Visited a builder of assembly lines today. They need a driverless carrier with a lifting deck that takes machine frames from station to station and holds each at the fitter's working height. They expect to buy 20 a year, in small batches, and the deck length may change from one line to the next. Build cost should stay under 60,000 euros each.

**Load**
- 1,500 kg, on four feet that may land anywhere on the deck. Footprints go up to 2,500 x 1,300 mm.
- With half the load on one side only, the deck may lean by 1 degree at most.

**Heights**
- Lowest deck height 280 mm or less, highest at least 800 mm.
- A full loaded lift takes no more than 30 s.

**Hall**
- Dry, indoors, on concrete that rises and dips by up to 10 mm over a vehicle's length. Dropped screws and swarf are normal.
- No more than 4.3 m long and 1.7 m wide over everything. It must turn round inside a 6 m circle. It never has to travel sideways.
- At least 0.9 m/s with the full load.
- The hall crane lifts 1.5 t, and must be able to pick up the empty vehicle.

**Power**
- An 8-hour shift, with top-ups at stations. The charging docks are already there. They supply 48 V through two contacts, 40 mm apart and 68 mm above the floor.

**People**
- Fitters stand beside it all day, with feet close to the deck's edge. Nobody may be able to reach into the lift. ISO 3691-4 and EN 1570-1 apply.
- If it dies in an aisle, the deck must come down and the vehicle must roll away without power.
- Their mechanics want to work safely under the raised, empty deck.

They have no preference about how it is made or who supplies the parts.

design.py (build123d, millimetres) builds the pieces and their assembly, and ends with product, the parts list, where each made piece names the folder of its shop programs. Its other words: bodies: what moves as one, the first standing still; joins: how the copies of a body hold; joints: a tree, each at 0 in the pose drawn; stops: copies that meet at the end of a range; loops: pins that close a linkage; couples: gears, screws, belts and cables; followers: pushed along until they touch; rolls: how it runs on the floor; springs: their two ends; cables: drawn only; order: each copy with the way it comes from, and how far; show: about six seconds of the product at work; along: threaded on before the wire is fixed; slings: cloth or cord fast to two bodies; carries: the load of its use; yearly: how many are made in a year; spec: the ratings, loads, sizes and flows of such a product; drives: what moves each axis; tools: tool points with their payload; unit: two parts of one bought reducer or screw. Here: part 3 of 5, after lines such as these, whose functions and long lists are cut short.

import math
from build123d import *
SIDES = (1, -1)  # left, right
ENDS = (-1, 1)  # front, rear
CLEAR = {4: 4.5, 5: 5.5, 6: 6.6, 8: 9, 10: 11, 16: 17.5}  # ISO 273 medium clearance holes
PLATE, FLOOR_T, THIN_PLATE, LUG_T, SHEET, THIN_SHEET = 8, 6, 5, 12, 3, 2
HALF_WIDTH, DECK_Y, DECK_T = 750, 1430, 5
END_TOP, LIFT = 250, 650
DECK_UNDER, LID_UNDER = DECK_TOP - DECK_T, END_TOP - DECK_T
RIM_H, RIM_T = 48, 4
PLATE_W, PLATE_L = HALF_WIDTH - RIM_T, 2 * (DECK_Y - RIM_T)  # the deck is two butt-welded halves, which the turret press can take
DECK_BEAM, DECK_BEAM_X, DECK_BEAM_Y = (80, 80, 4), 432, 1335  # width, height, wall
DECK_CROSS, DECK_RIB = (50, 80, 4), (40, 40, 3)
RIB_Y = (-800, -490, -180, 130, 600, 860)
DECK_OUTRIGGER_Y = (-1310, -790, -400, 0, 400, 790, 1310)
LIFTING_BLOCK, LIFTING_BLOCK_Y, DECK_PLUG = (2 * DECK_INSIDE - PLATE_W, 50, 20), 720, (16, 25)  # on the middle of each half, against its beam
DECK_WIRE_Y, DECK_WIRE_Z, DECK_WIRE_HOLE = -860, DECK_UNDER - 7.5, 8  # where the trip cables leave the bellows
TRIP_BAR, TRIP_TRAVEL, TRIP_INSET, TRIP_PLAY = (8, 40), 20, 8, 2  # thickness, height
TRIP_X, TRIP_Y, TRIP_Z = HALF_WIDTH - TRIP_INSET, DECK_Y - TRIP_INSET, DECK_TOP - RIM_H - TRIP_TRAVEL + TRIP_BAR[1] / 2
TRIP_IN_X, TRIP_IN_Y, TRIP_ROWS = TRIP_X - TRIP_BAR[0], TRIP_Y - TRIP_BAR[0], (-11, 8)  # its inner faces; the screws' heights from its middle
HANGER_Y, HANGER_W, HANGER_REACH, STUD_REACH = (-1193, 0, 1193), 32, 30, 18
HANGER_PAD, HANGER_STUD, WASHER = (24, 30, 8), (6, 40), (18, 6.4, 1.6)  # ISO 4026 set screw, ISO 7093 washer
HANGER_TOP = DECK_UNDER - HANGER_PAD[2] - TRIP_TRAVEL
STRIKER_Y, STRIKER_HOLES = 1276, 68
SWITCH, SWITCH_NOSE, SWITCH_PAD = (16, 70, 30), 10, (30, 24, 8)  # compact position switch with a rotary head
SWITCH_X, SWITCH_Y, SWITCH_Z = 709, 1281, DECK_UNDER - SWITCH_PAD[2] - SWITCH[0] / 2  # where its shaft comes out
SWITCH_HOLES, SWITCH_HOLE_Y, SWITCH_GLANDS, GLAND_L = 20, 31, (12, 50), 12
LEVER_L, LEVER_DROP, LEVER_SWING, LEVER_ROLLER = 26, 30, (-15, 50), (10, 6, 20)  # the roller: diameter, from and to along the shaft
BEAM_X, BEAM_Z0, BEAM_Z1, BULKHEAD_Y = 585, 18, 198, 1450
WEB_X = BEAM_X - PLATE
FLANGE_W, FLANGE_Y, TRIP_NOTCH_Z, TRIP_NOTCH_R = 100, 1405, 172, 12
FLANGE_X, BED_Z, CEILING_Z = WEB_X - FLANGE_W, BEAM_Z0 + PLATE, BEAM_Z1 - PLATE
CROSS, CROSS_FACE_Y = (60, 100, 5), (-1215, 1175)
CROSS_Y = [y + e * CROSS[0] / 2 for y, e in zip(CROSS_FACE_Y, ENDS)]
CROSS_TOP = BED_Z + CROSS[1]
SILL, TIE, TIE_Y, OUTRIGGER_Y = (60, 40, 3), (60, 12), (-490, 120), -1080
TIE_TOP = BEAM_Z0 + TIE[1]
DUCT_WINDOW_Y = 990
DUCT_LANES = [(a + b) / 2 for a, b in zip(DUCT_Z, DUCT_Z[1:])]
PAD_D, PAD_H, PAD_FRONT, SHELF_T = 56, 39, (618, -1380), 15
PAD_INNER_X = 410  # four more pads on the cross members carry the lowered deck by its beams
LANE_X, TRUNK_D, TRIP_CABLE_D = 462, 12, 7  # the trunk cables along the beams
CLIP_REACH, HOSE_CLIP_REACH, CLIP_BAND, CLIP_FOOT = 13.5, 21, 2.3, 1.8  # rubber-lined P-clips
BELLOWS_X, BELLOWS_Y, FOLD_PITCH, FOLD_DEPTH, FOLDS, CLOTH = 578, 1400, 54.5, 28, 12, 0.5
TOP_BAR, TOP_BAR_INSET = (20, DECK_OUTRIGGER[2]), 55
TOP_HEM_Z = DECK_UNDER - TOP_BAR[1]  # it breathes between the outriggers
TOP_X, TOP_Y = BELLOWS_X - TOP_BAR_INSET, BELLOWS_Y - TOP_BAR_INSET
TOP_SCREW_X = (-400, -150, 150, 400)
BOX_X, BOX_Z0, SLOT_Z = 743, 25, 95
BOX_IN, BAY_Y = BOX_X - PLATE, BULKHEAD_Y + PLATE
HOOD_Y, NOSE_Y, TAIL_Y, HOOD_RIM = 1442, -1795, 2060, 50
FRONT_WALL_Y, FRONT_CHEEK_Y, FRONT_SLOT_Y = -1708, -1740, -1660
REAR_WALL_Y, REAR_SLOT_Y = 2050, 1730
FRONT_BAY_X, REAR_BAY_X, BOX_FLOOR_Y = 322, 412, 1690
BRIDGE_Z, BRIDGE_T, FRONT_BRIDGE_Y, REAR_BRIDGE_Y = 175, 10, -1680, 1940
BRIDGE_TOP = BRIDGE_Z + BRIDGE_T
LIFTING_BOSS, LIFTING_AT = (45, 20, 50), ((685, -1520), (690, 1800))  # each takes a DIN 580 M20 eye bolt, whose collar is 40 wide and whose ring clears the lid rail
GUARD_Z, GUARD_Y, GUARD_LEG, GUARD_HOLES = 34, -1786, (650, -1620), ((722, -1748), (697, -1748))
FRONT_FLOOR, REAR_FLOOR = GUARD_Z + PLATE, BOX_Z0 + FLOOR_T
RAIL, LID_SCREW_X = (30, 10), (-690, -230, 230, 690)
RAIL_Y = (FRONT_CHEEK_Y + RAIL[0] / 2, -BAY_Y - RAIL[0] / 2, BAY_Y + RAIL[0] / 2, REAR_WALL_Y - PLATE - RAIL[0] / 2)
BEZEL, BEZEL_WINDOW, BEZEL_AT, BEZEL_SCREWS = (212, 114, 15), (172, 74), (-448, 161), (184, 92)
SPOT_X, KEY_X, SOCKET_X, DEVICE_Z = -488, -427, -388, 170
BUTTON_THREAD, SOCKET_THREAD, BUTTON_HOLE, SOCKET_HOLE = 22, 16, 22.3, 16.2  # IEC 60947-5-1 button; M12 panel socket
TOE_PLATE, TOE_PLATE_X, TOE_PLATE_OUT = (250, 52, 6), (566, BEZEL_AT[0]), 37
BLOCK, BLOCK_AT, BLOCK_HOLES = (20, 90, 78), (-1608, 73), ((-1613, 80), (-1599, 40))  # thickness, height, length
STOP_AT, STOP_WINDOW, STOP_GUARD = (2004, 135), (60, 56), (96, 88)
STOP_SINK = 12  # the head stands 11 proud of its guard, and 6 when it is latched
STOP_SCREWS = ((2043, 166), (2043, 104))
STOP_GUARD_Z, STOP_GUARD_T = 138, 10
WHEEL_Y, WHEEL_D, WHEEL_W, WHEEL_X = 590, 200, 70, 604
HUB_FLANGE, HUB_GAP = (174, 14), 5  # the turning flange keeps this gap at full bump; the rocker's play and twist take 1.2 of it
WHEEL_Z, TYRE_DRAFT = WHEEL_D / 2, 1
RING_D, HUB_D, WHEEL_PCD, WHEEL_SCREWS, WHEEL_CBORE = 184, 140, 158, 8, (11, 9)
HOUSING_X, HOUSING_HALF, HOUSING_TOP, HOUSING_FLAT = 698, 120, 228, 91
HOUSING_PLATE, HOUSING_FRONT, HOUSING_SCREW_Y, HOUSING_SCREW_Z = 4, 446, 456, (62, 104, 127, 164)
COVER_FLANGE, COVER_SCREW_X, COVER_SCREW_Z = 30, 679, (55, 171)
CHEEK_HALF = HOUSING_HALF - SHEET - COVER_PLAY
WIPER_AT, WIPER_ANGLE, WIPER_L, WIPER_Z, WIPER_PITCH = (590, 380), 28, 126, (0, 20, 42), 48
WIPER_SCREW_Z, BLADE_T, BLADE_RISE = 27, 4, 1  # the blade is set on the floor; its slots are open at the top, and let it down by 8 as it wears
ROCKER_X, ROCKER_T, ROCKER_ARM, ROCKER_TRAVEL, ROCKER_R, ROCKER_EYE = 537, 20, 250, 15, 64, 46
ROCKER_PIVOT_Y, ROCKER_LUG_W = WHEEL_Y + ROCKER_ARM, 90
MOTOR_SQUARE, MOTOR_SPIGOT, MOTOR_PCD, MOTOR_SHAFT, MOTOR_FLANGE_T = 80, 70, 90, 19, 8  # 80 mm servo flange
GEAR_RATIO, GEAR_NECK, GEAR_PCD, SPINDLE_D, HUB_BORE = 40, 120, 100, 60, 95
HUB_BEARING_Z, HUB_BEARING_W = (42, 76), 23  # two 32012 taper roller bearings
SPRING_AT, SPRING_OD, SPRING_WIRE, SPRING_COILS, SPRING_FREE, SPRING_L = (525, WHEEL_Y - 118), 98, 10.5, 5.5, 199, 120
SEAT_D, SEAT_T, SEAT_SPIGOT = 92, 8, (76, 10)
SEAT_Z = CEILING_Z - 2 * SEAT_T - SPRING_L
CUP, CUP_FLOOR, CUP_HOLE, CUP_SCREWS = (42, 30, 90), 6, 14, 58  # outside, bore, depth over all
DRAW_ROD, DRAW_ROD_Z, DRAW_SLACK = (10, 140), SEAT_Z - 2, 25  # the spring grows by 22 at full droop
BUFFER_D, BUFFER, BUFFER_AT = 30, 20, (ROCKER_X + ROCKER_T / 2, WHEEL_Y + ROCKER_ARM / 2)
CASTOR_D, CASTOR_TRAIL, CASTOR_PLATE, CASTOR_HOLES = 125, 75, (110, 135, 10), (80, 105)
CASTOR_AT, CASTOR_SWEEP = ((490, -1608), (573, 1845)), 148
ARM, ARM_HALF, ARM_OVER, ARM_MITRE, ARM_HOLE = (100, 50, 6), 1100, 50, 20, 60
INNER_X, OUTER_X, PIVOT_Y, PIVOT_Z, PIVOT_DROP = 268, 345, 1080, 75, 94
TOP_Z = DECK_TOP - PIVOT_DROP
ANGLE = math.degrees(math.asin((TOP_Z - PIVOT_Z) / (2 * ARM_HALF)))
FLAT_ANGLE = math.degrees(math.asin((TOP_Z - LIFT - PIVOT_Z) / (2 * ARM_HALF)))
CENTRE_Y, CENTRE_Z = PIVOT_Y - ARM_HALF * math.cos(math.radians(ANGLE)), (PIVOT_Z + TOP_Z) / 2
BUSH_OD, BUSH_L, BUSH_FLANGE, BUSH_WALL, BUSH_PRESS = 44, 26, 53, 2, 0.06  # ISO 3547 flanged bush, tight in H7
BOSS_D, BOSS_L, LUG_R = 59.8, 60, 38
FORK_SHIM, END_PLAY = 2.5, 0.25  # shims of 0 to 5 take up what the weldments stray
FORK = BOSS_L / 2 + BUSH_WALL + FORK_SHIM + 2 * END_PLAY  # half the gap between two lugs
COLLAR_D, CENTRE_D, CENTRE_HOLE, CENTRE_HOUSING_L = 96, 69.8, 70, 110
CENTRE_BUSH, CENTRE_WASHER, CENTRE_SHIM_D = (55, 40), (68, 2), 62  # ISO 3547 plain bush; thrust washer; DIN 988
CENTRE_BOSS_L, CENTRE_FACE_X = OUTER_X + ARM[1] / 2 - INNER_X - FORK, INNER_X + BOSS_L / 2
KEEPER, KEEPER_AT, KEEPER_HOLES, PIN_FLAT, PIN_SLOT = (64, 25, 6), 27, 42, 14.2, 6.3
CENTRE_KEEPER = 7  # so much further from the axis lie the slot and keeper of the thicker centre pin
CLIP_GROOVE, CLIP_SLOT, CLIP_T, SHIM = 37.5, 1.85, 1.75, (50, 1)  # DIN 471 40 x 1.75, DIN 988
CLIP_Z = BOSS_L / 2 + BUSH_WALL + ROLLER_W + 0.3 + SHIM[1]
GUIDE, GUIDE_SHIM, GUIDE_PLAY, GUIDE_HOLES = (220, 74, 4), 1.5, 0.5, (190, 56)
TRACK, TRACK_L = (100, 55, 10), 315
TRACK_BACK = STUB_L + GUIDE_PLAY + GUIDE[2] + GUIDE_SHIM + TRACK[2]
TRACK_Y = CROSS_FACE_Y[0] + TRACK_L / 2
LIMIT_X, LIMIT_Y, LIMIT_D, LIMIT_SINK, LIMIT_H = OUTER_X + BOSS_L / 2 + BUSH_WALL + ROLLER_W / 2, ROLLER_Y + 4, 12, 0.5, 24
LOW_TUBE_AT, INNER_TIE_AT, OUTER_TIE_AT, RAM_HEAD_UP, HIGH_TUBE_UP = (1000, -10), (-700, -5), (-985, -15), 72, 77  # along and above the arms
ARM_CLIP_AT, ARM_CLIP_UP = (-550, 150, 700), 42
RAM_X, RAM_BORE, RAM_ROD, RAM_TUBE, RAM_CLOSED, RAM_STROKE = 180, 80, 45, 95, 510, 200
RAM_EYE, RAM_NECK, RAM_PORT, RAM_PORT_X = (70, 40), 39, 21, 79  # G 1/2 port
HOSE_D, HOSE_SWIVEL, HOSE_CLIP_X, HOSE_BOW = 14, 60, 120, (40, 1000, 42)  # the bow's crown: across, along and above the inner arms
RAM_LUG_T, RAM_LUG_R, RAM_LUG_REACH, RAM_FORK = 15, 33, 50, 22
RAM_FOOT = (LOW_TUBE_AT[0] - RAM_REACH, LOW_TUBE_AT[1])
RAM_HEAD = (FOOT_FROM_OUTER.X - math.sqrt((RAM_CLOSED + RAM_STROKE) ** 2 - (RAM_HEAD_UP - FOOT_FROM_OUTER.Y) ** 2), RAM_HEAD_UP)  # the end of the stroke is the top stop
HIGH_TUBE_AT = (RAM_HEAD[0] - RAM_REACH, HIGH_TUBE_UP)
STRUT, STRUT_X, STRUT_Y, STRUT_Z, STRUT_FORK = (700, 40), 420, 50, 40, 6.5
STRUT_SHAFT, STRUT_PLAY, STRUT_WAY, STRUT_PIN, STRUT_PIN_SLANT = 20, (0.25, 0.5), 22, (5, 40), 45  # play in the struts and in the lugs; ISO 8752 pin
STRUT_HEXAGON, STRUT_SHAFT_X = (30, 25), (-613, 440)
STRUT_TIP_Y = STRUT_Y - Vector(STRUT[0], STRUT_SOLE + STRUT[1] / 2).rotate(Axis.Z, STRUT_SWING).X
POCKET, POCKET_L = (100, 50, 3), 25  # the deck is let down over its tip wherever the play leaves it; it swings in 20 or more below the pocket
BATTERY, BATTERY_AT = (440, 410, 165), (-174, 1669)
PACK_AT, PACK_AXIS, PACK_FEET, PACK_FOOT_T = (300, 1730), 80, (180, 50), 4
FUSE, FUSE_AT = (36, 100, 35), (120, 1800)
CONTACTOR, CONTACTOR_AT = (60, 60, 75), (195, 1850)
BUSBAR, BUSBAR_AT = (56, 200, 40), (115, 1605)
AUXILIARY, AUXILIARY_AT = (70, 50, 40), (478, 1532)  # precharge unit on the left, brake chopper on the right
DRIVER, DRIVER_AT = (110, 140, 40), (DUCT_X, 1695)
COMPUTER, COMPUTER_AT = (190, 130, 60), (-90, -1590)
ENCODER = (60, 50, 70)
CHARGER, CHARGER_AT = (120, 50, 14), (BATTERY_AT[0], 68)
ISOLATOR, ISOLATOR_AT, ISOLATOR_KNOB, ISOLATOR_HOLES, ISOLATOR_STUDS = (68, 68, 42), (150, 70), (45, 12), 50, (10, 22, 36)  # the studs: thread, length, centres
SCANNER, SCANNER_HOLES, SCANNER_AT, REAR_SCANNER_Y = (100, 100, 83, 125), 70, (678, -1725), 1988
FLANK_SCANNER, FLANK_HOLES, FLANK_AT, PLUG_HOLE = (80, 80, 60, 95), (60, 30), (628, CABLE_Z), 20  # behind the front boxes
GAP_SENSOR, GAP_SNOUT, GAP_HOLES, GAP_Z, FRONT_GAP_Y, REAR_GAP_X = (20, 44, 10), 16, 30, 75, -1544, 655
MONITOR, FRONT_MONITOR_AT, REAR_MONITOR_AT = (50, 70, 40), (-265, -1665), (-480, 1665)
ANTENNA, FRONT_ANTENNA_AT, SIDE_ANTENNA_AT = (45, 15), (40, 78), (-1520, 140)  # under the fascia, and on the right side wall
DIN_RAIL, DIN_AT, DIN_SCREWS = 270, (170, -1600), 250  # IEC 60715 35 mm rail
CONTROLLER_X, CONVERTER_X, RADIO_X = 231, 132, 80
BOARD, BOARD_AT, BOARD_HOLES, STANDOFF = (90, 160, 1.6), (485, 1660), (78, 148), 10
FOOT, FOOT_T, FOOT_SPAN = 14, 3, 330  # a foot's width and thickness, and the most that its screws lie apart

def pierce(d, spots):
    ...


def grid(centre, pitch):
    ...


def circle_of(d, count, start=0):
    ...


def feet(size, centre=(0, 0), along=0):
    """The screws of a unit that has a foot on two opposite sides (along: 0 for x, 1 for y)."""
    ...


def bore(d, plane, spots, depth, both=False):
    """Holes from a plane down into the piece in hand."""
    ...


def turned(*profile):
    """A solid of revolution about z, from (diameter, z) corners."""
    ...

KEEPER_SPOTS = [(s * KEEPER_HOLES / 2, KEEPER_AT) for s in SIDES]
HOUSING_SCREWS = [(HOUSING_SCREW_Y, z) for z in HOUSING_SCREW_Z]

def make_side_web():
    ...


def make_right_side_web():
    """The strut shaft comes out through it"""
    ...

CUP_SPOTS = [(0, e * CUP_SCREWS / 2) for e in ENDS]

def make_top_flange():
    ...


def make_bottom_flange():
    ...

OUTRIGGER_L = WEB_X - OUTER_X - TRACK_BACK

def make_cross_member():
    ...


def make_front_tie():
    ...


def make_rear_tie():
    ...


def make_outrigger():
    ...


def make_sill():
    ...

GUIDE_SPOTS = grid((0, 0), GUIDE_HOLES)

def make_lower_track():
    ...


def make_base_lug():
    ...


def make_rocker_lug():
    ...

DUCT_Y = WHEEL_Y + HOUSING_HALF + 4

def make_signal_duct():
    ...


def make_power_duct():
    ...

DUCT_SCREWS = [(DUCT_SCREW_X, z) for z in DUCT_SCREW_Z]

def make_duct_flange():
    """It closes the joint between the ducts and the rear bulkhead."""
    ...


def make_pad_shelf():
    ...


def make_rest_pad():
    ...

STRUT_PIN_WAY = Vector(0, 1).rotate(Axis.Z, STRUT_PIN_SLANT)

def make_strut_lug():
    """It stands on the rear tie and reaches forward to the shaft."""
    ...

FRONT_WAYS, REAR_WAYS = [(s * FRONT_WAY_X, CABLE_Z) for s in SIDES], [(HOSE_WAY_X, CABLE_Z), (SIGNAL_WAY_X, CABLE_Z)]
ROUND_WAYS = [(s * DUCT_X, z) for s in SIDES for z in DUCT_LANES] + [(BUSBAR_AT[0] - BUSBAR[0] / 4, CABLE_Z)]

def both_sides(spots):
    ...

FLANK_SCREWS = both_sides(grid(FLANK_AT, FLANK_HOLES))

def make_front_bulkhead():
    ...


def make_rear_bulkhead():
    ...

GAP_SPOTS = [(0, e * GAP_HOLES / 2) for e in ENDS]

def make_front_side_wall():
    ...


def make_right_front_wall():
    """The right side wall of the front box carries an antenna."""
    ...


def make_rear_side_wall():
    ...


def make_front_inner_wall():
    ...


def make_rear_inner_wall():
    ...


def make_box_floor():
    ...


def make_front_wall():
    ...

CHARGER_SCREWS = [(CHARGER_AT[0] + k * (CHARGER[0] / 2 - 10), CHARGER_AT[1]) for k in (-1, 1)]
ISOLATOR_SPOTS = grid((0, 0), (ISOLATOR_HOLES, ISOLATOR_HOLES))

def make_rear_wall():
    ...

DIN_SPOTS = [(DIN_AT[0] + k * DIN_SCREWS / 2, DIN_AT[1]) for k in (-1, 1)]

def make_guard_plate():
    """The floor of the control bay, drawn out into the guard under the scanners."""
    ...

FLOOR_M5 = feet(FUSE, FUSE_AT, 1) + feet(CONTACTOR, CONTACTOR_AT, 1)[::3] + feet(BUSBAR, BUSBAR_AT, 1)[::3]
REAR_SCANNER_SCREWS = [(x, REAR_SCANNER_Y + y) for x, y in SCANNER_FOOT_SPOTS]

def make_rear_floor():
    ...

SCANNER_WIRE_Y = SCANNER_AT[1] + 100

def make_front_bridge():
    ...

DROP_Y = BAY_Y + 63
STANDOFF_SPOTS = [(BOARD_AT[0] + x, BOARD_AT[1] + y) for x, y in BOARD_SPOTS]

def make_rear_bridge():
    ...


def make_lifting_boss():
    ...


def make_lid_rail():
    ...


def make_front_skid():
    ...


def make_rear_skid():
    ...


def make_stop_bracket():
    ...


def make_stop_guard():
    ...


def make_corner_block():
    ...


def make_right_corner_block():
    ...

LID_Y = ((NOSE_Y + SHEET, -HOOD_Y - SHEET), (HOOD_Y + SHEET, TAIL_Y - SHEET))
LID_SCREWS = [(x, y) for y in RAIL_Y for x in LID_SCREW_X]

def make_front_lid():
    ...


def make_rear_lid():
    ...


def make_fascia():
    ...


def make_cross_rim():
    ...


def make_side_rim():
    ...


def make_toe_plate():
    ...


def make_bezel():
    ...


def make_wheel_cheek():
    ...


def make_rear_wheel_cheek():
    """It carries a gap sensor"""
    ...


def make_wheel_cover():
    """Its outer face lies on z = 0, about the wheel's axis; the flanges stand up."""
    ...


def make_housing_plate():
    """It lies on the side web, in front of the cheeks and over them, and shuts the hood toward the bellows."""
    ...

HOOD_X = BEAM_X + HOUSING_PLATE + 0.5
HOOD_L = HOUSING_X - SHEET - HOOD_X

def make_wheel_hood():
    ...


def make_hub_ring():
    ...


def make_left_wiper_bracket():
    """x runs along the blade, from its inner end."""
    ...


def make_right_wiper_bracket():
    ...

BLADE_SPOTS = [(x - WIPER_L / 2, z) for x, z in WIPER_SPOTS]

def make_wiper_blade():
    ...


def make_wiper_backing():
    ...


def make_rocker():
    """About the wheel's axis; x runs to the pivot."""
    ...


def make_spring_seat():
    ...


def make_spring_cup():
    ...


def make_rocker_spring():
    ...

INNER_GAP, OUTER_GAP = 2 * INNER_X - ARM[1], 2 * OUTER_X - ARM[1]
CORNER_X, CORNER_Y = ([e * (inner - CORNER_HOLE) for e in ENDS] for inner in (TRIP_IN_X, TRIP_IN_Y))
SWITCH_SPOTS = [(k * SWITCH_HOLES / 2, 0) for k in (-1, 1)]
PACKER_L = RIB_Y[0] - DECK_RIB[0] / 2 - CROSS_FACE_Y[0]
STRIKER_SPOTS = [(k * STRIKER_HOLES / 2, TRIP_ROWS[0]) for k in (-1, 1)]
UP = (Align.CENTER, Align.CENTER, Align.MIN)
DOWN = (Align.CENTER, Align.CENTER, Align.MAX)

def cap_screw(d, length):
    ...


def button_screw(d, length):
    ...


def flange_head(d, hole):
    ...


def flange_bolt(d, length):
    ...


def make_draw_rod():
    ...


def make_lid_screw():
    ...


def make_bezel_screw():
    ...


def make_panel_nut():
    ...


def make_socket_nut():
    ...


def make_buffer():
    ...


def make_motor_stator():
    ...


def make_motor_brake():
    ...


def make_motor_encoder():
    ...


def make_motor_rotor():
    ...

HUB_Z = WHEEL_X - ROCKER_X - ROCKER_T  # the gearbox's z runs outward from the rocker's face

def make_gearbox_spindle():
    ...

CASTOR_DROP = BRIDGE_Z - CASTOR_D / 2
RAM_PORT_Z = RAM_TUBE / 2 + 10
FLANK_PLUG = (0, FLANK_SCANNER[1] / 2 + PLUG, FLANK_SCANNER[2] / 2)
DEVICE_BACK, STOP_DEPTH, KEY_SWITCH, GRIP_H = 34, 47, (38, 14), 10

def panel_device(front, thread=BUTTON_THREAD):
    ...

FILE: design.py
def make_warning_spot():
    return panel_device([(55, 0), (55, 17), (51, 21), (44, 21), (42, 18), (0, 18)])


def selector(d, high):
    collar = panel_device([(d, 0), (d, high - 3), (d - 6, high), (0, high)])
    with BuildPart() as switch:
        add(collar)
        with BuildSketch(Plane.XY.offset(high)):
            SlotOverall(d - 4, 10, rotation=90)
        extrude(amount=GRIP_H)
    return switch.part


ISOLATOR_TIPS = [(k * ISOLATOR_STUDS[2] / 2, 0, -PLATE - ISOLATOR[2] - ISOLATOR_STUDS[1]) for k in (1, -1)]  # in, out


def make_isolator():
    """The wall's outer face is z = 0. Four screws hold the case behind it, and a barrier stands between the studs."""
    (w, h, depth), (d, high), (stud_d, stud_l, _) = ISOLATOR, ISOLATOR_KNOB, ISOLATOR_STUDS
    knob = turned((0, -PLATE), (d, -PLATE), (d, high - 3), (d - 6, high), (0, high))
    with BuildPart() as switch:
        with BuildSketch(Plane.XY.offset(-PLATE)):
            RectangleRounded(w, h, 6)
        extrude(amount=-depth)
        bore(5, Plane.XY.offset(-PLATE), ISOLATOR_SPOTS, 12)
        add(knob)
        with BuildSketch(Plane.XY.offset(high)):
            SlotOverall(d - 4, 10, rotation=90)
        extrude(amount=GRIP_H)
        with Locations(*ISOLATOR_TIPS):
            Cylinder(stud_d / 2, stud_l, align=UP)
        with Locations((0, 0, -PLATE - depth)):
            Box(3, h - 20, stud_l + 2, align=DOWN)
    return switch.part


def make_service_socket():
    return panel_device([(20, 0), (20, 2), (12, 2), (12, -7), (0, -7)], SOCKET_THREAD)


def make_antenna():
    d, high = ANTENNA
    return panel_device([(d, 0), (d, high - 5), (d - 10, high), (0, high)], SOCKET_THREAD)


def make_stop_body():
    return turned((0, -STOP_DEPTH), (21, -STOP_DEPTH), (21, -13), (BUTTON_THREAD, -13), (BUTTON_THREAD, 0), (29.5, 0), (29.5, 10), (27.5, 11), (18.3, 11), (18.3, 5), (0, 5))


def make_stop_head():
    return turned((0, 10), (18, 10), (18, 20), (28, 20), (30, 21.5), (30, 30), (26, 36), (14, 39), (0, 39))


def make_charge_contacts():
    w, h, t = CHARGER
    with BuildPart() as block:
        with BuildSketch():
            RectangleRounded(w, h, 5)
            pierce(CLEAR[5], [(x - CHARGER_AT[0], 0) for x, _ in CHARGER_SCREWS])
        extrude(amount=t - 3)
        with Locations((-20, 0), (20, 0)):
            Box(28, h - 10, t, align=UP)
        Cylinder(10, PLATE + 6, align=DOWN)
    return block.part


def make_limit_switch():
    """Screwed into the track's upper flange, just short of its running face, and held there by its own nut. The lead leaves at the side."""
    face = LIMIT_SINK - TRACK[2]
    return turned((0, face), (LIMIT_D, face), (LIMIT_D, 0), (17, 0), (17, 4), (LIMIT_D, 4), (LIMIT_D, LIMIT_H), (0, LIMIT_H))


def make_wire_eye():
    with BuildPart() as eye:
        Cylinder(2.5, 6, align=DOWN)
        Cylinder(5, 3, align=UP)
        with Locations(Pos(0, 0, 9) * Rot(90, 0, 0)):
            Torus(5.5, 1.5)
    return eye.part


def make_switch_body():
    """The shaft comes out along z; the body runs along y, with a gland for each of its two leads."""
    thick, length, width = SWITCH
    with BuildPart() as body:
        with BuildSketch(Plane.YZ):
            with Locations((length / 2 - SWITCH_NOSE, -width / 2)):
                RectangleRounded(length, width, 2)
            pierce(4.3, [(SWITCH_HOLE_Y, u - width / 2) for u, _ in SWITCH_SPOTS])
        extrude(amount=thick / 2, both=True)
        with Locations(*[(0, y, -width) for y in SWITCH_GLANDS]):
            Cylinder(6, GLAND_L, align=DOWN)
        bore(6.06, Plane.XY, [(0, 0)], 15)
    return body.part


def make_switch_lever():
    d, z0, z1 = LEVER_ROLLER
    with BuildPart() as lever:
        with BuildSketch(Plane.XY.offset(0.2)):
            with Locations((LEVER_L / 2, 0)):
                SlotCenterToCenter(LEVER_L, d - 1)
        extrude(amount=4)
        with Locations((0, 0, 1)):
            Cylinder(3, 15.8, align=DOWN)
        with Locations((LEVER_L, 0, z0)):
            Cylinder(2.5, 3, align=DOWN)
            Cylinder(d / 2, z1 - z0, align=UP)
    return lever.part


# ---------------------------------------------------------------- where the copies go; left before right, front before rear

X, Y, Z = Vector(1, 0, 0), Vector(0, 1, 0), Vector(0, 0, 1)


def seat(origin, out, up=Z):
    """A frame whose z points out of a face, and whose y points up along it."""
    return Plane(origin, x_dir=up.cross(out), z_dir=out).location


def upright(x, thickness, s, y=0, z=0):
    """A plate sketched in y and z, outward from x."""
    return seat((x if s > 0 else -x - thickness, y, z), X)


def level(z, thickness, s):
    """A plate sketched in x and y; the right one is turned over."""
    return seat((0, 0, z if s > 0 else z + thickness), s * Z, Y)


def across(y):
    """A plate sketched in x and z, forward from y."""
    return seat((0, y, 0), -Y)


def spotted(frames, spots, z=0):
    return [frame * Pos(*spot, z) for frame in frames for spot in spots]


def lug_pairs(seats, thickness, fork):
    return [frame * Pos(0, 0, z) for frame in seats for z in (-thickness, -2 * (thickness + fork))]


def boss_ends(bosses):
    return [boss * Rot(turn, 0, 0) * Pos(0, 0, BOSS_L / 2) for boss in bosses for turn in (0, 180)]


def point(frame, *local):
    return (frame * Pos(*local)).position


def heading(frame, *local):
    return point(frame, *local) - frame.position


CHASSIS = {
    "Side web": [upright(WEB_X, PLATE, 1)],
    "Right side web": [upright(WEB_X, PLATE, -1)],
    "Bottom flange": [level(BEAM_Z0, PLATE, s) for s in SIDES],
    "Top flange": [level(CEILING_Z, PLATE, s) for s in SIDES],
    "Cross member": [seat((0, y, BED_Z + CROSS[1] / 2), X) for y in CROSS_Y],
    "Front tie": [seat((0, TIE_Y[0], BEAM_Z0 + TIE[1] / 2), X)],
    "Rear tie": [seat((0, TIE_Y[1], BEAM_Z0 + TIE[1] / 2), X)],
    "Sill": [seat((0, e * (y - SILL[0] / 2), z), X) for y, z in ((FLANGE_Y, BEAM_Z1 - SILL[1] / 2), (BULKHEAD_Y, BEAM_Z0 + SILL[1] / 2)) for e in ENDS],
    "Outrigger": [seat((s * (WEB_X - OUTRIGGER_L / 2), OUTRIGGER_Y, BED_Z + CROSS[1] / 2), X) for s in SIDES],
    "Lower track": [seat((s * (OUTER_X + TRACK_BACK), TRACK_Y, BED_Z + TRACK[0] / 2), s * Y, -s * X) for s in SIDES],
    "Signal duct": [seat((s * BEAM_X, (DUCT_Y + BULKHEAD_Y) / 2, DUCT_LANES[0]), -s * Y) for s in SIDES],
    "Power duct": [seat((s * BEAM_X, (DUCT_Y + BULKHEAD_Y) / 2, DUCT_LANES[1]), -s * Y) for s in SIDES],
    "Pad shelf": [seat((s * PAD_FRONT[0], PAD_FRONT[1], BEAM_Z1 - SHELF_T), Z, s * Y) for s in SIDES],
    "Rest pad": [Pos(s * x, y, z) for x, y, z in ((*PAD_FRONT, BEAM_Z1), *[(PAD_INNER_X, y, CROSS_TOP) for y in CROSS_Y]) for s in SIDES],
    "Strut lug": [upright(x, PLATE, s, STRUT_Y, STRUT_Z) for s in SIDES for x in (STRUT_X - STRUT_FORK - PLATE, STRUT_X + STRUT_FORK)],
    "Front bulkhead": [across(-BULKHEAD_Y)],
    "Rear bulkhead": [across(BAY_Y)],
    "Front side wall": [upright(BOX_IN, PLATE, 1)],
    "Right front wall": [upright(BOX_IN, PLATE, -1)],
    "Rear side wall": [upright(BOX_IN, PLATE, s) for s in SIDES],
    "Front inner wall": [upright(FRONT_BAY_X, PLATE, s) for s in SIDES],
    "Rear inner wall": [upright(REAR_BAY_X, PLATE, s) for s in SIDES],
    "Front wall": [across(FRONT_WALL_Y)],
    "Rear wall": [across(REAR_WALL_Y)],
    "Guard plate": [Pos(0, 0, GUARD_Z)],
    "Rear floor": [Pos(0, 0, BOX_Z0)],
    "Box floor": [level(BOX_Z0, PLATE, s) for s in SIDES],
    "Front bridge": [level(BRIDGE_Z, BRIDGE_T, s) for s in SIDES],
    "Rear bridge": [level(BRIDGE_Z, BRIDGE_T, s) for s in SIDES],
    "Lifting boss": [Pos(*spot, BRIDGE_TOP) for at in LIFTING_AT for spot in both_sides([at])],
    "Lid rail": [seat((0, y, LID_UNDER - RAIL[1] / 2), X) for y in RAIL_Y],
    "Front skid": [upright(BOX_IN - PLATE, PLATE, s) for s in SIDES],
    "Rear skid": [upright(BOX_IN - PLATE, PLATE, s) for s in SIDES],
    "Stop bracket": [seat((s * (BOX_IN - STOP_SINK), *STOP_AT), s * X, Y) for s in SIDES],
    **{name: [seat((0, WHEEL_Y + e * (CHEEK_HALF - PLATE / 2) + s * PLATE / 2, 0), -s * Y) for s in SIDES] for name, e in zip(("Wheel cheek", "Rear wheel cheek"), ENDS)},
}
WIPERS = [Pos(s * WIPER_AT[0], WIPER_AT[1]) * Rot(0, 0, s * WIPER_ANGLE) for s in SIDES]
BLADES = [wiper * Pos(s * WIPER_L / 2, 0) for wiper, s in zip(WIPERS, SIDES)]
BASE_SEATS = [seat((s * (INNER_X - FORK - LUG_T), PIVOT_Y, PIVOT_Z), -s * X, Y) for s in SIDES]
ROCKER_SEATS = [seat((s * (WEB_X - 2 * (FORK + LUG_T)), ROCKER_PIVOT_Y, WHEEL_Z), -s * X) for s in SIDES]
CHASSIS |= {"Left wiper bracket": WIPERS[:1], "Right wiper bracket": WIPERS[1:], "Base lug": lug_pairs(BASE_SEATS, LUG_T, FORK), "Rocker lug": lug_pairs(ROCKER_SEATS, LUG_T, FORK)}

COVERS = [seat((s * HOUSING_X, WHEEL_Y, WHEEL_Z), -s * X) for s in SIDES]
STOPS = [bracket * Pos(0, 0, THIN_SHEET) for bracket in CHASSIS["Stop bracket"]]
FASCIA, TAIL = across(NOSE_Y), seat((0, REAR_WALL_Y, 0), Y)
BLOCKS = [seat((s * (BOX_X + BLOCK[0] / 2), *BLOCK_AT), Y, -s * Z) for s in SIDES]
ANTENNAS = [across(FRONT_WALL_Y - THIN_PLATE) * Pos(*FRONT_ANTENNA_AT), seat((-BOX_X, *SIDE_ANTENNA_AT), -X)]
OUTSIDE = {
    "Front lid": [Pos(0, sum(LID_Y[0]) / 2, LID_UNDER)],
    "Rear lid": [Pos(0, sum(LID_Y[1]) / 2, LID_UNDER)],
    "Fascia": [Pos()],
    "Cross rim": [across(y) for y in (-HOOD_Y, HOOD_Y + SHEET, TAIL_Y)],
    "Side rim": [upright(HALF_WIDTH - SHEET, SHEET, s) for s in SIDES],
    "Toe plate": [Pos(x, NOSE_Y - TOE_PLATE_OUT) * level(SLOT_Z - TOE_PLATE[2], TOE_PLATE[2], s) for x, s in zip(TOE_PLATE_X, SIDES)],
    "Lid screw": [Pos(x, y, END_TOP) for x, y in LID_SCREWS],
    "Bezel": [FASCIA * Pos(*BEZEL_AT)],
    "Bezel screw": [seat((x, NOSE_Y + SHEET, z), Y) for x, z in grid(BEZEL_AT, BEZEL_SCREWS)],
    "Warning spot": [FASCIA * Pos(SPOT_X, DEVICE_Z)],
    "Key switch": [FASCIA * Pos(KEY_X, DEVICE_Z)],
    "Service socket": [FASCIA * Pos(SOCKET_X, DEVICE_Z)],
    "Corner block": BLOCKS[:1],
    "Right corner block": BLOCKS[1:],
    "Block screw": [seat((s * (BOX_X + BLOCK[0]), y, z), s * X) for s in SIDES for y, z in BLOCK_HOLES],
    "Antenna": ANTENNAS,
    "Stop body": STOPS,
    "Stop head": STOPS,
    "Panel nut": [seat((x, NOSE_Y + SHEET, DEVICE_Z), Y) for x in (SPOT_X, KEY_X)] + [bracket * Rot(180, 0, 0) for bracket in CHASSIS["Stop bracket"]],
    "Socket nut": [seat((SOCKET_X, NOSE_Y + SHEET, DEVICE_Z), Y)] + [antenna * Rot(180, 0, 0) * Pos(0, 0, wall) for antenna, wall in zip(ANTENNAS, (THIN_PLATE, PLATE))],
    "Stop guard": [upright(BOX_X, STOP_GUARD_T, s) for s in SIDES],
    "Guard screw": [seat((s * (BOX_X + STOP_GUARD_T), y, z), s * X) for s in SIDES for y, z in STOP_SCREWS] + [seat((x, REAR_WALL_Y + CHARGER[2] - 3, z), Y) for x, z in CHARGER_SCREWS],
    "Wheel cover": COVERS,
    "Wheel hood": [seat((s * (HOOD_X + HOOD_L / 2), WHEEL_Y, HOUSING_TOP), X) for s in SIDES],
    "Housing plate": [upright(BEAM_X, HOUSING_PLATE, s) for s in SIDES],
    "Housing screw": [seat((s * (BEAM_X + HOUSING_PLATE), y, z), s * X) for s in SIDES for y, z in HOUSING_SCREWS],
    "Duct flange": [seat((0, BULKHEAD_Y - SHEET * (s < 0), 0), -s * Y) for s in SIDES],
    "Duct screw": [seat((x, BULKHEAD_Y - SHEET, z), -Y) for x, z in both_sides(DUCT_SCREWS)],
    "Hub ring": [cover * Rot(0, 180, 0) for cover in COVERS],
    "Cover screw": [seat((s * COVER_SCREW_X, WHEEL_Y + e * HOUSING_HALF, z), e * Y) for s in SIDES for e in ENDS for z in COVER_SCREW_Z],
    "Wiper blade": [blade * across(SHEET + BLADE_T) for blade in BLADES],
    "Wiper backing": [blade * across(SHEET + BLADE_T + THIN_PLATE) for blade in BLADES],
    "Wiper screw": spotted([blade * across(0) for blade in BLADES], BLADE_SPOTS),
}

MOTORS = [seat((s * ROCKER_X, WHEEL_Y, WHEEL_Z), s * X, Y) for s in SIDES]
GEARBOXES = spotted(MOTORS, [(0, 0)], ROCKER_T)
WHEELS = spotted(GEARBOXES, [(0, 0)], HUB_Z)
HUB_BEARINGS = [box * place for box in GEARBOXES for place in (Pos(0, 0, HUB_BEARING_Z[0]), Pos(0, 0, HUB_BEARING_Z[1] + HUB_BEARING_W) * Rot(180, 0, 0))]
CASTORS = [Pos(s * x, y, BRIDGE_Z) for x, y in CASTOR_AT for s in SIDES]
SEATS, CUPS = ([seat((s * SPRING_AT[0], SPRING_AT[1], z), way, Y) for s in SIDES] for z, way in ((SEAT_Z, Z), (CEILING_Z, -Z)))
RUNNING_GEAR = {
    "Rocker": [upright(ROCKER_X, ROCKER_T, s, WHEEL_Y, WHEEL_Z) for s in SIDES],
    "Spring seat": SEATS,
    "Spring cup": CUPS,
    "Draw rod": [Pos(*spot, DRAW_ROD_Z + DRAW_ROD[1]) for spot in both_sides([SPRING_AT])],
    "Draw nut": [Pos(*spot, CEILING_Z - CUP[2] + CUP_FLOOR + DRAW_SLACK) for spot in both_sides([SPRING_AT])],
    "Seat screw": spotted(SEATS, CUP_SPOTS, BEAM_Z1 - SEAT_Z),
    "Rocker spring": [Pos(s * SPRING_AT[0], SPRING_AT[1], SEAT_Z + SEAT_T) for s in SIDES],
    "Buffer": [seat((s * BUFFER_AT[0], BUFFER_AT[1], z), way, Y) for s in SIDES for z, way in ((BED_Z, Z), (CEILING_Z, -Z))],
    **dict.fromkeys(("Motor stator", "Motor brake", "Motor encoder", "Motor rotor"), MOTORS),
    "Motor screw": spotted([motor * Rot(180, 0, 0) for motor in MOTORS], circle_of(MOTOR_PCD, 4, 45), MOTOR_FLANGE_T),
    **dict.fromkeys(("Gearbox spindle", "Gearbox hub", "Gearbox sun"), GEARBOXES),
    "Bearing cone": HUB_BEARINGS,
    "Bearing cup": HUB_BEARINGS,
    "Hub seal": spotted(GEARBOXES, [(0, 0)], HUB_Z - HUB_FLANGE[1]),
    "Gearbox screw": spotted([motor * Rot(180, 0, 0) for motor in MOTORS], circle_of(GEAR_PCD, 4)),
    "Wheel ring": WHEELS,
    "Tyre": WHEELS,
    "Wheel screw": spotted(WHEELS, circle_of(WHEEL_PCD, WHEEL_SCREWS), WHEEL_W - WHEEL_CBORE[1]),
    "Castor plate": CASTORS,
    "Castor fork": CASTORS,
    "Castor wheel": [castor * seat((0, CASTOR_TRAIL, -CASTOR_DROP), s * X) for castor in CASTORS for s in SIDES],
    "Castor screw": spotted(CASTORS, grid((0, 0), CASTOR_HOLES), BRIDGE_T),
    "Castor nut": [spot * Rot(180, 0, 0) for spot in spotted(CASTORS, grid((0, 0), CASTOR_HOLES), -CASTOR_PLATE[2])],
}

INNER, OUTER = (Pos(0, CENTRE_Y, CENTRE_Z) * Rot(k * ANGLE, 0, 0) for k in (-1, 1))
CENTRE_SEATS = [OUTER * seat((s * (OUTER_X + ARM[1] / 2 + LUG_T), 0, 0), s * X, Y) for s in SIDES]
DECK_SEATS = [seat((s * (OUTER_X - FORK - LUG_T), PIVOT_Y, TOP_Z), -s * X) for s in SIDES]
RAM_SEATS = [frame * seat((s * (RAM_X - RAM_FORK - RAM_LUG_T), *at), -s * X, way) for frame, at, way in ((INNER, RAM_FOOT, Y), (OUTER, RAM_HEAD, -Y)) for s in SIDES]
RAM_SPAN = point(OUTER, 0, *RAM_HEAD) - point(INNER, 0, *RAM_FOOT)
RAM_WAY = RAM_SPAN.normalized()
RAM_TRAVEL = RAM_SPAN.length - (point(Rot(FLAT_ANGLE, 0, 0), 0, *RAM_HEAD) - point(Rot(-FLAT_ANGLE, 0, 0), 0, *RAM_FOOT)).length
BARRELS = [seat(point(INNER, s * RAM_X, *RAM_FOOT), RAM_WAY.cross(X), X) for s in SIDES]
BOSSES = spotted(BASE_SEATS + DECK_SEATS + ROCKER_SEATS, [(0, 0)], -LUG_T - FORK)
HOUSINGS = [INNER * seat((s * CENTRE_FACE_X, 0, 0), s * X) for s in SIDES]
STUBS = [frame * seat((s * x, -ARM_HALF, 0), k * s * X) for frame, x, k in ((INNER, INNER_X, -1), (OUTER, OUTER_X, 1)) for s in SIDES]
KEEPERS = BASE_SEATS + DECK_SEATS + ROCKER_SEATS + spotted(CENTRE_SEATS, [(0, CENTRE_KEEPER)]) + RAM_SEATS
ARM_CLIPS = [INNER * seat((INNER_X - ARM[1] / 2, y, ARM_CLIP_UP), -X, -Y) for y in ARM_CLIP_AT]
STRUT_AXIS = seat((0, STRUT_Y, STRUT_Z), -X)
DOUBLERS = [[frame * seat((s * x, 0, e * ARM[0] / 2), e * Z, X) for s in SIDES for e in ENDS] for frame, x in ((INNER, INNER_X), (OUTER, OUTER_X))]  # below, above
SCISSOR = {
    "Scissor arm": [frame * seat((s * x, 0, 0), Y, k * X) for frame, x, k in ((INNER, INNER_X, 1), (OUTER, OUTER_X, -1)) for s in SIDES],
    "Inner doubler": DOUBLERS[0],
    "Arm doubler": DOUBLERS[1],
    "Bush boss": BOSSES,
    "Centre boss": CENTRE_SEATS,
    "Centre housing": HOUSINGS,
    "Stub axle": STUBS,
    "Low thrust tube": [INNER * seat((0, *LOW_TUBE_AT), X)],
    "High thrust tube": [OUTER * seat((0, *HIGH_TUBE_AT), X)],
    "Inner tie": [INNER * seat((0, *INNER_TIE_AT), X)],
    "Outer tie": [OUTER * seat((0, *OUTER_TIE_AT), X)],
    "Thrust cheek": [OUTER * upright(OUTER_GAP / 2 - LUG_T, LUG_T, s, HIGH_TUBE_AT[0]) for s in SIDES],
    "Ram lug": lug_pairs(RAM_SEATS, RAM_LUG_T, RAM_FORK),
    "Bush": boss_ends(BOSSES) + [stub * Pos(0, 0, BOSS_L / 2 + BUSH_WALL) * Rot(180, 0, 0) for stub in STUBS],
    "Centre bush": [housing * end for housing in HOUSINGS for end in (Pos(), Pos(0, 0, -CENTRE_HOUSING_L) * Rot(180, 0, 0))],
    "Centre washer": spotted(HOUSINGS, [(0, 0)], END_PLAY / 2),
    "Centre shim": spotted(HOUSINGS, [(0, 0)], END_PLAY + CENTRE_WASHER[1]),
    "Fork shim": [end * Pos(0, 0, BUSH_WALL + END_PLAY) for end in boss_ends(BOSSES)],
    "Roller": spotted(STUBS, [(0, 0)], BOSS_L / 2 + BUSH_WALL),
    "Roller shim": spotted(STUBS, [(0, 0)], CLIP_Z - SHIM[1]),
    "Roller circlip": spotted(STUBS, [(0, 0)], CLIP_Z + (CLIP_SLOT - CLIP_T) / 2),
    "Pivot pin": BASE_SEATS + DECK_SEATS + ROCKER_SEATS,
    "Centre pin": CENTRE_SEATS,
    "Ram pin": RAM_SEATS,
    "Keeper": KEEPERS,
    "Keeper screw": spotted(KEEPERS, KEEPER_SPOTS, KEEPER[2]),
    "Cylinder barrel": BARRELS,
    "Cylinder rod": [barrel * Pos(RAM_SPAN.length - RAM_CLOSED, 0) for barrel in BARRELS],
    "Burst valve": [barrel * Pos(RAM_PORT_X, 0, RAM_PORT_Z) * Rot(0, 0, s * HOSE_SWIVEL) for barrel, s in zip(BARRELS, SIDES)],
    "Limit switch": [Pos(LIMIT_X, LIMIT_Y, BED_Z + TRACK[0])],
    "Strut": [STRUT_AXIS * Pos(0, 0, -s * STRUT_X - LUG_T / 2) for s in SIDES],
    "Strut shaft": [STRUT_AXIS],
    "Strut hexagon": [STRUT_AXIS * Pos(0, 0, -STRUT_SHAFT_X[0] - STRUT_HEXAGON[1] / 2)],
    "Strut pin": [STRUT_AXIS * seat(STRUT_PIN_WAY * STRUT_PIN[1] / 2 - s * Z * STRUT_X, STRUT_PIN_WAY, Z.cross(STRUT_PIN_WAY)) for s in SIDES],
}

QUARTERS = [(s, e) for s in SIDES for e in ENDS]
HANGERS = [seat((s * TRIP_IN_X, y, TRIP_Z), -s * X) for s in SIDES for y in HANGER_Y]
HANGER_PADS = [seat((s * (TRIP_IN_X - STUD_REACH), y, DECK_UNDER), -Z, Y) for s in SIDES for y in HANGER_Y]
STRIKERS = [seat((s * TRIP_IN_X, e * STRIKER_Y, TRIP_Z), -s * X) for s, e in QUARTERS]
CORNER_LEGS = [leg for s, e in QUARTERS for leg in (seat((s * TRIP_IN_X, e * CORNER_Y[1], TRIP_Z), -s * X), seat((s * CORNER_X[1], e * TRIP_IN_Y, TRIP_Z), -e * Y))]
SWITCHES = [seat((s * SWITCH_X, e * SWITCH_Y, SWITCH_Z), s * X, -e * Y) for s, e in QUARTERS]
SWITCH_PADS = [seat(point(switch, 0, SWITCH_HOLE_Y, -SWITCH[2] / 2) + Z * (DECK_UNDER - SWITCH_Z), -Z, Y) for switch in SWITCHES]
LONG_STRIPS = [seat((s * TOP_X, 0, TOP_HEM_Z - CLOTH), -Z, X) for s in SIDES]

SHORT_STRIPS = [seat((0, e * TOP_Y, TOP_HEM_Z - CLOTH), -Z, Y) for e in ENDS]
RIB_Z, BEAM_MID = DECK_UNDER - DECK_RIB[1] / 2, DECK_UNDER - DECK_BEAM[1] / 2
PACKER_X = INNER_X - ARM[1]
DECK = {
    "Deck plate": [seat((s * PLATE_W / 2, 0, DECK_UNDER), Z, X) for s in SIDES],
    "Long rim": [upright(HALF_WIDTH - RIM_T, RIM_T, s) for s in SIDES],
    "Short rim": [across(y) for y in (RIM_T - DECK_Y, DECK_Y)],
    "Deck beam": [seat((s * DECK_BEAM_X, 0, BEAM_MID), -Y) for s in SIDES],
    "Deck cross tube": [seat((0, y + e * DECK_CROSS[0] / 2, BEAM_MID), X) for y, e in zip(CROSS_FACE_Y, ENDS)],
    "Deck rib": [seat((0, y, RIB_Z), X, -Z) for y in RIB_Y],
    "Track packer": [seat((s * PACKER_X, CROSS_FACE_Y[0] + PACKER_L / 2, RIB_Z), -Y) for s in SIDES],
    "Upper track": [seat((s * (INNER_X - TRACK_BACK), TRACK_Y + TRACK[2], DECK_UNDER - DECK_RIB[1] - TRACK[0] / 2), Y, s * X) for s in SIDES],
    "Deck lug": [upright(x, LUG_T, s, PIVOT_Y, TOP_Z) for s in SIDES for x in (OUTER_X - FORK - LUG_T, OUTER_X + FORK)],
    "Deck outrigger": [seat((0, y, TOP_HEM_Z), Z, s * Y) for s in SIDES for y in DECK_OUTRIGGER_Y],
    "Strut pocket": [Pos(s * STRUT_X, STRUT_TIP_Y, DECK_UNDER - DECK_BEAM[1] - POCKET_L / 2) * Rot(0, 0, 90) for s in SIDES],
    "Switch pad": SWITCH_PADS,
    "Hanger pad": HANGER_PADS,
    "Eye pad": [Pos(0, TIE_Y[0], DECK_UNDER - DECK_RIB[1] - PLATE)],
    "Lifting block": [Pos(s * PLATE_W / 2, e * LIFTING_BLOCK_Y, DECK_UNDER - LIFTING_BLOCK[2]) for s, e in QUARTERS],
    "Strike plate": [seat((s * PAD_FRONT[0], PAD_FRONT[1], DECK_UNDER), -Z, Y) for s in SIDES],
    "Short top bar": [seat((0, e * TOP_Y, TOP_HEM_Z + TOP_BAR[1] / 2), X) for e in ENDS],
}
TRACK_WEBS = [track * Plane.ZX.offset(TRACK[2]).location for track in CHASSIS["Lower track"] + DECK["Upper track"]]
SCISSOR |= {"Guide shim": TRACK_WEBS, "Guide strip": spotted(TRACK_WEBS, [(0, 0)], GUIDE_SHIM), "Guide screw": spotted(TRACK_WEBS, GUIDE_SPOTS, GUIDE_SHIM + GUIDE[2])}
DECK_FITTINGS = {
    "Deck plug": spotted(DECK["Lifting block"], [(0, 0)], LIFTING_BLOCK[2] + DECK_T),
    "Long trip bar": [seat((s * (TRIP_X - TRIP_BAR[0] / 2), 0, TRIP_Z), -s * Y) for s in SIDES],
    "Short trip bar": [seat((0, e * (TRIP_Y - TRIP_BAR[0] / 2), TRIP_Z), e * X) for e in ENDS],
    "Trip corner": [Pos(s * TRIP_IN_X, e * TRIP_IN_Y, TRIP_Z) * Rot(0, 0, math.degrees(math.atan2(-e, -s)) - 45) for s, e in QUARTERS],
    "Hanger": HANGERS,
    "Hanger screw": spotted(HANGERS, [(0, TRIP_ROWS[0])], THIN_SHEET) + spotted(CORNER_LEGS, [(0, z) for z in TRIP_ROWS], THIN_SHEET),
    "Hanger stud": spotted(HANGER_PADS, [(0, 0)], HANGER_STUD[1]),
    "Hanger washer": spotted(HANGER_PADS, [(0, 0)], DECK_UNDER - HANGER_TOP + THIN_SHEET),
    "Hanger nut": spotted(HANGER_PADS, [(0, 0)], DECK_UNDER - HANGER_TOP + THIN_SHEET + WASHER[2]),
    "Striker": STRIKERS,
    "Striker screw": spotted(STRIKERS, STRIKER_SPOTS, THIN_SHEET),
    "Switch body": SWITCHES,
    "Switch lever": [Plane(switch.position, x_dir=(e * Y).rotate(Axis.X, -e * LEVER_DROP), z_dir=s * X).location for switch, (s, e) in zip(SWITCHES, QUARTERS)],
    "Switch screw": spotted(SWITCH_PADS, SWITCH_SPOTS, SWITCH_PAD[2] + SWITCH[0]),
    "Wire eye": [seat(DECK["Eye pad"][0].position, -Z, Y)],
    "Grommet": [seat((x + s * section[0] / 2, DECK_WIRE_Y, RIB_Z), s * X) for x, section in ((PACKER_X, DECK_RIB), (DECK_BEAM_X, DECK_BEAM)) for s in SIDES],
    "Bellows": [Pos()],
    "Hem magnet": [Pos()],
    "Long clamp strip": LONG_STRIPS,
    "Short clamp strip": SHORT_STRIPS,
    "Top strip screw": spotted(LONG_STRIPS, [(u, 0) for u in DECK_OUTRIGGER_Y], SHEET) + spotted(SHORT_STRIPS, [(u, 0) for u in TOP_SCREW_X], SHEET),
}

DRIVERS = [Pos(s * DRIVER_AT[0], DRIVER_AT[1], BRIDGE_TOP) for s in SIDES]
SCANNERS = [seat((s * SCANNER_AT[0], SCANNER_AT[1], BRIDGE_Z), -Z, Y) for s in SIDES] + [seat((0, REAR_SCANNER_Y, REAR_FLOOR + THIN_PLATE), Z, -Y)]  # plugs and dead sector face into the vehicle
FLANK_SCANNERS = [seat((x, FLANK_SCANNER[1] / 2 - BULKHEAD_Y, z + FLANK_PLUG[2]), -Z, -Y) for x, z in both_sides([FLANK_AT])]
AUXILIARIES = [Pos(*spot, BRIDGE_TOP) for spot in both_sides([AUXILIARY_AT])]
GAP_SENSORS = [seat((s * (BOX_IN - GAP_SENSOR[2]), FRONT_GAP_Y, GAP_Z), s * X) for s in SIDES] + [seat((s * REAR_GAP_X, WHEEL_Y + CHEEK_HALF, GAP_Z), Y) for s in SIDES]
MONITORS = [Pos(*FRONT_MONITOR_AT, FRONT_FLOOR) * Rot(0, 0, 90), Pos(*REAR_MONITOR_AT, BRIDGE_TOP)]
ISOLATOR_SEAT = TAIL * Pos(-ISOLATOR_AT[0], ISOLATOR_AT[1])
TRUNK_CLIPS = [seat((s * LANE_X, y, z), Z, -s * Y) for s in SIDES for ys, z in ((CROSS_Y, CROSS_TOP), (TIE_Y, TIE_TOP)) for y in ys]
HOSE_CLIPS = [seat((s * HOSE_CLIP_X, CROSS_Y[1], CROSS_TOP), Z, -s * Y) for s in SIDES]
SCANNER_SPOTS = grid((0, 0), (SCANNER_HOLES, SCANNER_HOLES))
ELECTRICS = {
    "Battery": [Pos(*BATTERY_AT, REAR_FLOOR)],
    "Power pack": [Pos(*PACK_AT, REAR_FLOOR)],
    "Floor screw": [Pos(*spot, REAR_FLOOR + FOOT_T) for spot in feet(BATTERY, BATTERY_AT)] + [Pos(*spot, REAR_FLOOR + PACK_FOOT_T) for spot in grid(PACK_AT, PACK_FEET)],
    "Main fuse": [Pos(*FUSE_AT, REAR_FLOOR)],
    "Contactor": [Pos(*CONTACTOR_AT, REAR_FLOOR)],
    "Distribution block": [Pos(*BUSBAR_AT, REAR_FLOOR)],
    "Precharge unit": AUXILIARIES[:1],
    "Brake chopper": AUXILIARIES[1:],
    "Isolator": [ISOLATOR_SEAT],
    "Isolator screw": spotted([ISOLATOR_SEAT], ISOLATOR_SPOTS),
    "Charge contacts": [TAIL * Pos(-CHARGER_AT[0], CHARGER_AT[1])],
    "Servo driver": DRIVERS,
    "Interface board": [Pos(*BOARD_AT, BRIDGE_TOP + STANDOFF)],
    "Standoff": [Pos(*spot, BRIDGE_TOP) for spot in STANDOFF_SPOTS],
    "Board screw": [Pos(*spot, BRIDGE_TOP + STANDOFF + BOARD[2]) for spot in STANDOFF_SPOTS],
    "Computer": [Pos(*COMPUTER_AT, FRONT_FLOOR)],
    "DIN rail": [Pos(*DIN_AT, FRONT_FLOOR)],
    "Safety controller": [Pos(CONTROLLER_X, DIN_AT[1], FRONT_FLOOR)],
    "Converter": [Pos(CONVERTER_X, DIN_AT[1], FRONT_FLOOR)],
    "Radio": [Pos(RADIO_X, DIN_AT[1], FRONT_FLOOR)],
    "Height encoder": [Pos(0, TIE_Y[0], TIE_TOP)],
    "Scanner": SCANNERS,
    "Scanner screw": spotted([scanner * Rot(180, 0, 0) for scanner in SCANNERS[:2]], SCANNER_SPOTS, BRIDGE_T),
    "Flank scanner": FLANK_SCANNERS,
    "Flank screw": [seat((x, -BAY_Y, z), -Y) for x, z in FLANK_SCREWS],
    "Gap sensor": GAP_SENSORS,
    "Sensor screw": spotted([sensor * Rot(180, 0, 0) for sensor in GAP_SENSORS[:2]], GAP_SPOTS) + spotted(GAP_SENSORS[2:], GAP_SPOTS, GAP_SENSOR[2]),
    "Gap monitor": MONITORS,
    "Scanner foot": [Pos(0, REAR_SCANNER_Y, REAR_FLOOR)],
    "Rear scanner screw": spotted([SCANNERS[2] * Rot(180, 0, 0)], SCANNER_SPOTS, THIN_PLATE),
    "Unit screw": ([Pos(*spot, REAR_FLOOR + FOOT_T) for spot in FLOOR_M5] + spotted(DRIVERS, feet(DRIVER), FOOT_T) + spotted(AUXILIARIES, feet(AUXILIARY, along=1), FOOT_T)
                   + [Pos(*spot, FRONT_FLOOR + FOOT_T) for spot in feet(COMPUTER, COMPUTER_AT)] + [Pos(*spot, TIE_TOP + FOOT_T) for spot in feet(ENCODER, (0, TIE_Y[0]))]
                   + [Pos(*spot, REAR_FLOOR + THIN_PLATE) for spot in REAR_SCANNER_SCREWS] + spotted(MONITORS, feet(MONITOR, along=1), FOOT_T)),
    "Rail screw": [Pos(*spot, FRONT_FLOOR + 1) for spot in DIN_SPOTS],
    "Oval grommet": ([seat((s * WEB_X, DUCT_WINDOW_Y, z), -s * X) for s in SIDES for z in DUCT_LANES]
                     + [seat((x, e * BAY_Y, z), e * Y) for e, ways in zip(ENDS, (FRONT_WAYS, REAR_WAYS)) for x, z in ways]),
    "Round grommet": [seat((x, BAY_Y, z), Y) for x, z in ROUND_WAYS],
    "Bridge grommet": [Pos(s * x, y, BRIDGE_TOP) for x, y in ((SCANNER_AT[0], SCANNER_WIRE_Y), (DRIVER_AT[0], DROP_Y)) for s in SIDES],
    "Trunk clip": TRUNK_CLIPS,
    "Arm clip": ARM_CLIPS,
    "Hose clip": HOSE_CLIPS,
    "Clip screw": spotted(ARM_CLIPS + TRUNK_CLIPS, [(CLIP_REACH, 0)], CLIP_FOOT) + spotted(HOSE_CLIPS, [(HOSE_CLIP_REACH, 0)], CLIP_FOOT),
}
PLACES = CHASSIS | OUTSIDE | RUNNING_GEAR | SCISSOR | DECK | DECK_FITTINGS | ELECTRICS


def copies(name, piece):
    return [place * piece for place in PLACES[name]]


if __name__ == "__main__":
    assembly = Compound(children=[
        *copies("Side web", make_side_web()),  # Side web
        *copies("Right side web", make_right_side_web()),  # Right side web
        *copies("Bottom flange", make_bottom_flange()),  # Bottom flange
        *copies("Top flange", make_top_flange()),  # Top flange
        *copies("Cross member", make_cross_member()),  # Cross member
        *copies("Front tie", make_front_tie()),  # Front tie
        *copies("Rear tie", make_rear_tie()),  # Rear tie
        *copies("Sill", make_sill()),  # Sill
        *copies("Outrigger", make_outrigger()),  # Outrigger
        *copies("Lower track", make_lower_track()),  # Lower track
        *copies("Signal duct", make_signal_duct()),  # Signal duct
        *copies("Power duct", make_power_duct()),  # Power duct
        *copies("Pad shelf", make_pad_shelf()),  # Pad shelf
        *copies("Rest pad", make_rest_pad()),  # Rest pad
        *copies("Strut lug", make_strut_lug()),  # Strut lug
        *copies("Front bulkhead", make_front_bulkhead()),  # Front bulkhead
        *copies("Rear bulkhead", make_rear_bulkhead()),  # Rear bulkhead
        *copies("Front side wall", make_front_side_wall()),  # Front side wall
        *copies("Right front wall", make_right_front_wall()),  # Right front wall
        *copies("Rear side wall", make_rear_side_wall()),  # Rear side wall
        *copies("Front inner wall", make_front_inner_wall()),  # Front inner wall
        *copies("Rear inner wall", make_rear_inner_wall()),  # Rear inner wall
        *copies("Front wall", make_front_wall()),  # Front wall
        *copies("Rear wall", make_rear_wall()),  # Rear wall
        *copies("Guard plate", make_guard_plate()),  # Guard plate
        *copies("Rear floor", make_rear_floor()),  # Rear floor
        *copies("Box floor", make_box_floor()),  # Box floor
        *copies("Front bridge", make_front_bridge()),  # Front bridge
        *copies("Rear bridge", make_rear_bridge()),  # Rear bridge
        *copies("Lifting boss", make_lifting_boss()),  # Lifting boss
        *copies("Lid rail", make_lid_rail()),  # Lid rail
        *copies("Front skid", make_front_skid()),  # Front skid
        *copies("Rear skid", make_rear_skid()),  # Rear skid
        *copies("Stop bracket", make_stop_bracket()),  # Stop bracket
        *copies("Wheel cheek", make_wheel_cheek()),  # Wheel cheek
        *copies("Rear wheel cheek", make_rear_wheel_cheek()),  # Rear wheel cheek
        *copies("Left wiper bracket", make_left_wiper_bracket()),  # Left wiper bracket
        *copies("Right wiper bracket", make_right_wiper_bracket()),  # Right wiper bracket
        *copies("Base lug", make_base_lug()),  # Base lug
        *copies("Rocker lug", make_rocker_lug()),  # Rocker lug
        *copies("Front lid", make_front_lid()),  # Front lid
        *copies("Rear lid", make_rear_lid()),  # Rear lid
        *copies("Fascia", make_fascia()),  # Fascia
        *copies("Cross rim", make_cross_rim()),  # Cross rim
        *copies("Side rim", make_side_rim()),  # Side rim
        *copies("Toe plate", make_toe_plate()),  # Toe plate
        *copies("Lid screw", make_lid_screw()),  # Lid screw
        *copies("Bezel", make_bezel()),  # Bezel
        *copies("Bezel screw", make_bezel_screw()),  # Bezel screw
        *copies("Warning spot", make_warning_spot()),  # Warning spot
        *copies("Key switch", selector(*KEY_SWITCH)),  # Key switch
        *copies("Service socket", make_service_socket()),  # Service socket
        *copies("Corner block", make_corner_block()),  # Corner block
        *copies("Right corner block", make_right_corner_block()),  # Right corner block
        *copies("Block screw", button_screw(6, 30)),  # Block screw
        *copies("Antenna", make_antenna()),  # Antenna
        *copies("Stop body", make_stop_body()),  # Stop body
        *copies("Stop head", make_stop_head()),  # Stop head
        *copies("Panel nut", make_panel_nut()),  # Panel nut
        *copies("Socket nut", make_socket_nut()),  # Socket nut
        *copies("Stop guard", make_stop_guard()),  # Stop guard
        *copies("Guard screw", button_screw(5, 16)),  # Guard screw
        *copies("Wheel cover", make_wheel_cover()),  # Wheel cover
        *copies("Wheel hood", make_wheel_hood()),  # Wheel hood
        *copies("Housing plate", make_housing_plate()),  # Housing plate
        *copies("Housing screw", button_screw(6, 12)),  # Housing screw
        *copies("Duct flange", make_duct_flange()),  # Duct flange
        *copies("Duct screw", button_screw(6, 10)),  # Duct screw
        *copies("Hub ring", make_hub_ring()),  # Hub ring
        *copies("Cover screw", flange_bolt(8, 12)),  # Cover screw
        *copies("Wiper blade", make_wiper_blade()),  # Wiper blade
        *copies("Wiper backing", make_wiper_backing()),  # Wiper backing
        *copies("Wiper screw", flange_bolt(6, 12)),  # Wiper screw
        *copies("Rocker", make_rocker()),  # Rocker
        *copies("Spring seat", make_spring_seat()),  # Spring seat
        *copies("Spring cup", make_spring_cup()),  # Spring cup
        *copies("Draw rod", make_draw_rod()),  # Draw rod
        *copies("Draw nut", flange_head(10, hole=True)),  # Draw nut
        *copies("Seat screw", cap_screw(8, 20)),  # Seat screw
        *copies("Rocker spring", make_rocker_spring()),  # Rocker spring
        *copies("Buffer", make_buffer()),  # Buffer
        *copies("Motor stator", make_motor_stator()),  # Motor stator
        *copies("Motor brake", make_motor_brake()),  # Motor brake
        *copies("Motor encoder", make_motor_encoder()),  # Motor encoder
        *copies("Motor rotor", make_motor_rotor()),  # Motor rotor
        *copies("Motor screw", cap_screw(6, 16)),  # Motor screw
        *copies("Gearbox spindle", make_gearbox_spindle()),  # Gearbox spindle
